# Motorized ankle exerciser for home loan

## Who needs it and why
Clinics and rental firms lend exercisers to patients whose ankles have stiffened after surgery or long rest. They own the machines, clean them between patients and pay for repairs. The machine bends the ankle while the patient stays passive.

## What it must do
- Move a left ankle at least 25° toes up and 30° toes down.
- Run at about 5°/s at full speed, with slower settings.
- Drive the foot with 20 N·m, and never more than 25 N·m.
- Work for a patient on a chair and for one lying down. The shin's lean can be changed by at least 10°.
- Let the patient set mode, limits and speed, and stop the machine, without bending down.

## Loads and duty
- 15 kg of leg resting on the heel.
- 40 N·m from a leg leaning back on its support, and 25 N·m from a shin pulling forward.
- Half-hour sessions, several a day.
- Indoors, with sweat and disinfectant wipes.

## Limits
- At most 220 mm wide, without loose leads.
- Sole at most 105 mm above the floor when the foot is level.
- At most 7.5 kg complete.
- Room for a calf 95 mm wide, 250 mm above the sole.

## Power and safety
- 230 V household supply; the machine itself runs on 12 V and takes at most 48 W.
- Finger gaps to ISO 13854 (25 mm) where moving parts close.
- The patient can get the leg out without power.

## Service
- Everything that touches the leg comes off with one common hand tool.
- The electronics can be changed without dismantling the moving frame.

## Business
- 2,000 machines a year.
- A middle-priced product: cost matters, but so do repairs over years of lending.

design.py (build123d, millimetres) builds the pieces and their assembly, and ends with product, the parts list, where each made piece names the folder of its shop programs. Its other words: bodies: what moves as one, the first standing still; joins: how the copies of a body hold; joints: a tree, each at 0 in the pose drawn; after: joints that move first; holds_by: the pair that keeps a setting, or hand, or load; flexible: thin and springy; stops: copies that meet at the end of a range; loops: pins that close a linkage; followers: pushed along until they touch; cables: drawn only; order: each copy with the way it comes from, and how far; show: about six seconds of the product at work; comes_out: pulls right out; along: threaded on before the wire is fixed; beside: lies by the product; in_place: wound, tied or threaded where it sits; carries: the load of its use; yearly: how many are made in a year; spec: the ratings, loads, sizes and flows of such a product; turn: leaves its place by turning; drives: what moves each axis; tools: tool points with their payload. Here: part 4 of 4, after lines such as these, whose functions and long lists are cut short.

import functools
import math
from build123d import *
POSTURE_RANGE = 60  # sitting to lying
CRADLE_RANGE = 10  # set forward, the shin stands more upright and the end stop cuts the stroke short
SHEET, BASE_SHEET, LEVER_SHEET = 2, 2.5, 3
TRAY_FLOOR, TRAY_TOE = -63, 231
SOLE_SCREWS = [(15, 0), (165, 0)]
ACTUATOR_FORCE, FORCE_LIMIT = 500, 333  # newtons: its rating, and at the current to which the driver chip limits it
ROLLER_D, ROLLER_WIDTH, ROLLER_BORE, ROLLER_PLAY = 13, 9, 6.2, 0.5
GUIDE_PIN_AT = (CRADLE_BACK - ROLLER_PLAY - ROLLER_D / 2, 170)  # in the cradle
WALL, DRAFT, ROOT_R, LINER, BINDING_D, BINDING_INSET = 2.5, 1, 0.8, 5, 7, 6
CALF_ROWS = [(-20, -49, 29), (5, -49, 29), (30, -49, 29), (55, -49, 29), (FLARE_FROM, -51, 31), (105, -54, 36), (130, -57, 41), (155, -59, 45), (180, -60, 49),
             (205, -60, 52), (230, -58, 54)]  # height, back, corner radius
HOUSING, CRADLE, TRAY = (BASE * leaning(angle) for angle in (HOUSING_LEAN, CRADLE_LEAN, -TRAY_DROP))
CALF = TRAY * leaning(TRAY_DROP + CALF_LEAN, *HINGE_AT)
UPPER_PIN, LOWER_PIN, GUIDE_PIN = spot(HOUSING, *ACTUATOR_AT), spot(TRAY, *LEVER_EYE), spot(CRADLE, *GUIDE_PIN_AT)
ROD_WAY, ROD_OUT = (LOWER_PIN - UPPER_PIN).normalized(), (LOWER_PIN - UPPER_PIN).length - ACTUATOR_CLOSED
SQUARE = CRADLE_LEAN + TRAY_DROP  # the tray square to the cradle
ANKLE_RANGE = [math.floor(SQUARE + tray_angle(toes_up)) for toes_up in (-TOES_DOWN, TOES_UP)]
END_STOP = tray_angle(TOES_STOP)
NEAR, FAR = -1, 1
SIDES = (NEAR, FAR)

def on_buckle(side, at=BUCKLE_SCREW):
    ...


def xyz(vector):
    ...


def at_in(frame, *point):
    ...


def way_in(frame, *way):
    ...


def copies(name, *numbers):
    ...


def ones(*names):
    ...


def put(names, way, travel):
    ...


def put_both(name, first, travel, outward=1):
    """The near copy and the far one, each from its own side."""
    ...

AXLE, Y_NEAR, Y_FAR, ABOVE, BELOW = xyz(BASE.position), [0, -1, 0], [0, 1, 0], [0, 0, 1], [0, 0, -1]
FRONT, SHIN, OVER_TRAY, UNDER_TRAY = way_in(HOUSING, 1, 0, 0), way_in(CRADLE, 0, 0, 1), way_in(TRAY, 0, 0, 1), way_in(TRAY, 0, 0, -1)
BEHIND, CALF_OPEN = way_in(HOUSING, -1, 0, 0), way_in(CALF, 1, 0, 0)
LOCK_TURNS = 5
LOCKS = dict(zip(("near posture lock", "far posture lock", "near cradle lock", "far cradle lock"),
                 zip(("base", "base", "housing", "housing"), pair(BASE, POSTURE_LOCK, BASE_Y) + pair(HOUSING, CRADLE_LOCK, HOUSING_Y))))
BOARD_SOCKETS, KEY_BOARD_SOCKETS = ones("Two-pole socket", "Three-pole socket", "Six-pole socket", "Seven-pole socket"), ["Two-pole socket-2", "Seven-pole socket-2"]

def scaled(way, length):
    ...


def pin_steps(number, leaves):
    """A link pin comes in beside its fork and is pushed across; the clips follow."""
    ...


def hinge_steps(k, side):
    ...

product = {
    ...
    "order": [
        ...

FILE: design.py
        {"group": "brace", "steps": [
            {"put": ["Foot shell-1"]}, put(copies("Sole insert", 1, 2), UNDER_TRAY, 10), put(["@calf shell"], way_in(CALF, 0, 0, 1), 60),
            *[step for k, side in enumerate(SIDES) for step in hinge_steps(k, side)],
            put(["@foot liner"], way_in(TRAY, 0.6, 0, 0.8), 150), *put_both("Liner post", 1, 15, -1), *put_both("Liner screw", 1, 15),
            put(["@calf liner"], way_in(CALF, 0.8, 0, 0.6), 150),
            *[{"put": [f"@shin strap {k}"], "in_place": "threaded"} for k in (1, 2)]]},
        {"group": "housing", "steps": [
            {"put": ["Housing-1"]}, put(copies("Actuator ear", 1, 2), FRONT, 60), put(["Housing bar-1"], FRONT, 60),
            *put_both("Lock clinch nut", 3, 10), put(copies("Cover clinch nut", 1, 2, 3, 4), FRONT, 10), put(copies("Switch stud", 1, 2), Y_FAR, 15),
            *put_both("Pivot bush", 1, 10), *put_both("Friction washer", 1, 10),
            put(ones("Rest foot", "Rest stud"), BEHIND, 15), put(["Rest nut-1"], FRONT, 15),
            put(["Grommet-1"], Y_NEAR, 10), put(["Lead socket-1"], Y_NEAR, 15), put(["Lead socket nut-1"], Y_FAR, 15),
            put(ones("Cradle switch", "Cradle switch lever"), Y_NEAR, 15), put(copies("Switch nut", 1, 2), Y_NEAR, 10),
            put(["Cable clip-1"], FRONT, 60), put(["Clip screw-1"], BEHIND, 15), put(["Clip nut-1"], FRONT, 15),
            {"put": ones("Actuator housing", "Actuator motor", "Actuator rod"), "path": [scaled(ROD_WAY, 6), scaled(FRONT, 150)]},
            put(copies("Eye washer", 1, 2), FRONT, 40), *pin_steps(1, scaled(FRONT, 60)),
            put(["@cover"], BEHIND, 40), put(copies("Cover screw", 1, 2, 3, 4), BEHIND, 10)]},
        # The wing screws hold the housing in the base while tray and cradle go in; the keyed pins then stand still for their screws
        put(["@housing"], ABOVE, 200), *put_both("Shim washer", 1, 10), *put_both("Wing screw", 1, 15),
        put(["@tray"], way_in(HOUSING, 1, 0, -0.3), 250), put(copies("Eye washer", 3, 4), FRONT, 40), *pin_steps(2, scaled(FRONT, 60)),
        put(["@cradle"], FRONT, 200), put(copies("Disc spring", 1, 2), FRONT, 60), *put_both("Pivot pin", 1, 20, -1), *put_both("Pivot screw", 1, 20),
        *put_both("Guide bolt", 1, 20), *put_both("Guide sleeve", 1, 20, -1), *put_both("Guide nut", 1, 15, -1), *put_both("Shim washer", 3, 10), *put_both("Wing screw", 3, 15),
        {"put": ["@brace"], "turn": {"at": xyz(GUIDE_PIN), "axis": Y_NEAR, "angle": 3}, "path": [scaled(SHIN, 62), scaled(way_in(CRADLE, 1, 0, 0.5), 200)]},
        put(copies("Sole screw", 1, 2), UNDER_TRAY, 15),
        {"put": ["@harness"], "in_place": "threaded"},  # loops first: out through the far slots, under the tray and in through the near ones
        {"group": "key board", "steps": [{"put": ["Key board-1"]}, put(KEY_BOARD_SOCKETS, BELOW, 10)]},
        {"group": "controller", "steps": [
            {"put": ["Controller lid-1"]}, put(ones("Stop button body", "Stop button head"), ABOVE, 20), put(["Stop button nut-1"], BELOW, 15),
            put(["Stop button contacts-1"], BELOW, 15), put(["Keypad-1"], BELOW, 20), put(["@key board"], BELOW, 20), put(["Cable sleeve-1"], BELOW, 20),
            put(["Controller tub-1"], BELOW, 40), put(copies("Case screw", 1, 2, 3, 4), BELOW, 40)]},
        put(["@controller"], ABOVE, 50), put(["Lead plug-1"], Y_FAR, 15), put(["Supply socket-1"], ABOVE, 50), put(["Supply plug-1"], [-1, 0, 0], 15),
        put(["Adapter-1"], ABOVE, 50), put(["Cord connector-1"], [-1, 0, 0], 20), put(["Mains plug-1"], ABOVE, 50),
    ],
    "beside": ones("Adapter", "Cord connector", "Mains plug", "Supply socket", "Supply plug"),  # the hand controller lies beside the base too, on its lead, and is held in use
    "show": [{"move": {"ankle": ankle, "posture": POSTURE_RANGE * lying, "cradle": CRADLE_RANGE * lying, **dict.fromkeys(LOCKS, 360 * turns)}, "seconds": seconds}
             for ankle, lying, turns, seconds in ((ANKLE_RANGE[1], 0, 0, 1.2), (ANKLE_RANGE[0], 0, 0, 1.2), (0, 0, LOCK_TURNS, 0.4), (0, 1, LOCK_TURNS, 0.9), (0, 1, 0, 0.4),
                                                  (round(SQUARE + END_STOP - CRADLE_RANGE, 1), 1, 0, 0.8), (0, 1, 0, 0.7),
                                                  (0, 1, LOCK_TURNS, 0.3), (0, 0, LOCK_TURNS, 0.8), (0, 0, 0, 0.3))],
    "carries": [{"on": ["Foot shell-1"], "newtons": 150}],
    "spec": {"grams": 6800, "volts": 12, "watts": 48,
             "work": [{"drive": "stroke", "by": "motor", "out": "ankle", "travel": ANKLE_RANGE[1] - ANKLE_RANGE[0], "newtons": 20000, "rated": FORCE_LIMIT}],
             "loads": [  # 25 N m from the ball of the foot, 40 N m from the calf on its shell and through the rollers on the guide, and 25 N m from the shin on its strap
                 {"on": "Tray-1", "newtons": round(25000 / SOLE_SCREWS[1][0]), "way": UNDER_TRAY, "at": at_in(TRAY, *SOLE_SCREWS[1], TRAY_FLOOR + SHEET)},
                 {"on": "Calf guide-1", "newtons": 256, "way": way_in(CRADLE, -1, 0, 0), "at": at_in(CRADLE, GUIDE_PIN_AT[0] - ROLLER_D / 2, 0, GUIDE_PIN_AT[1])},
                 {"on": "Calf shell-1", "newtons": 256, "way": way_in(CALF, -1, 0, 0), "at": at_in(CALF, CALF_ROWS[7][1] + WALL, 0, CALF_ROWS[7][0])},
                 {"on": "Calf shell-1", "newtons": 160, "way": CALF_OPEN, "at": xyz((CALF * on_buckle(NEAR)).position)}]},
}
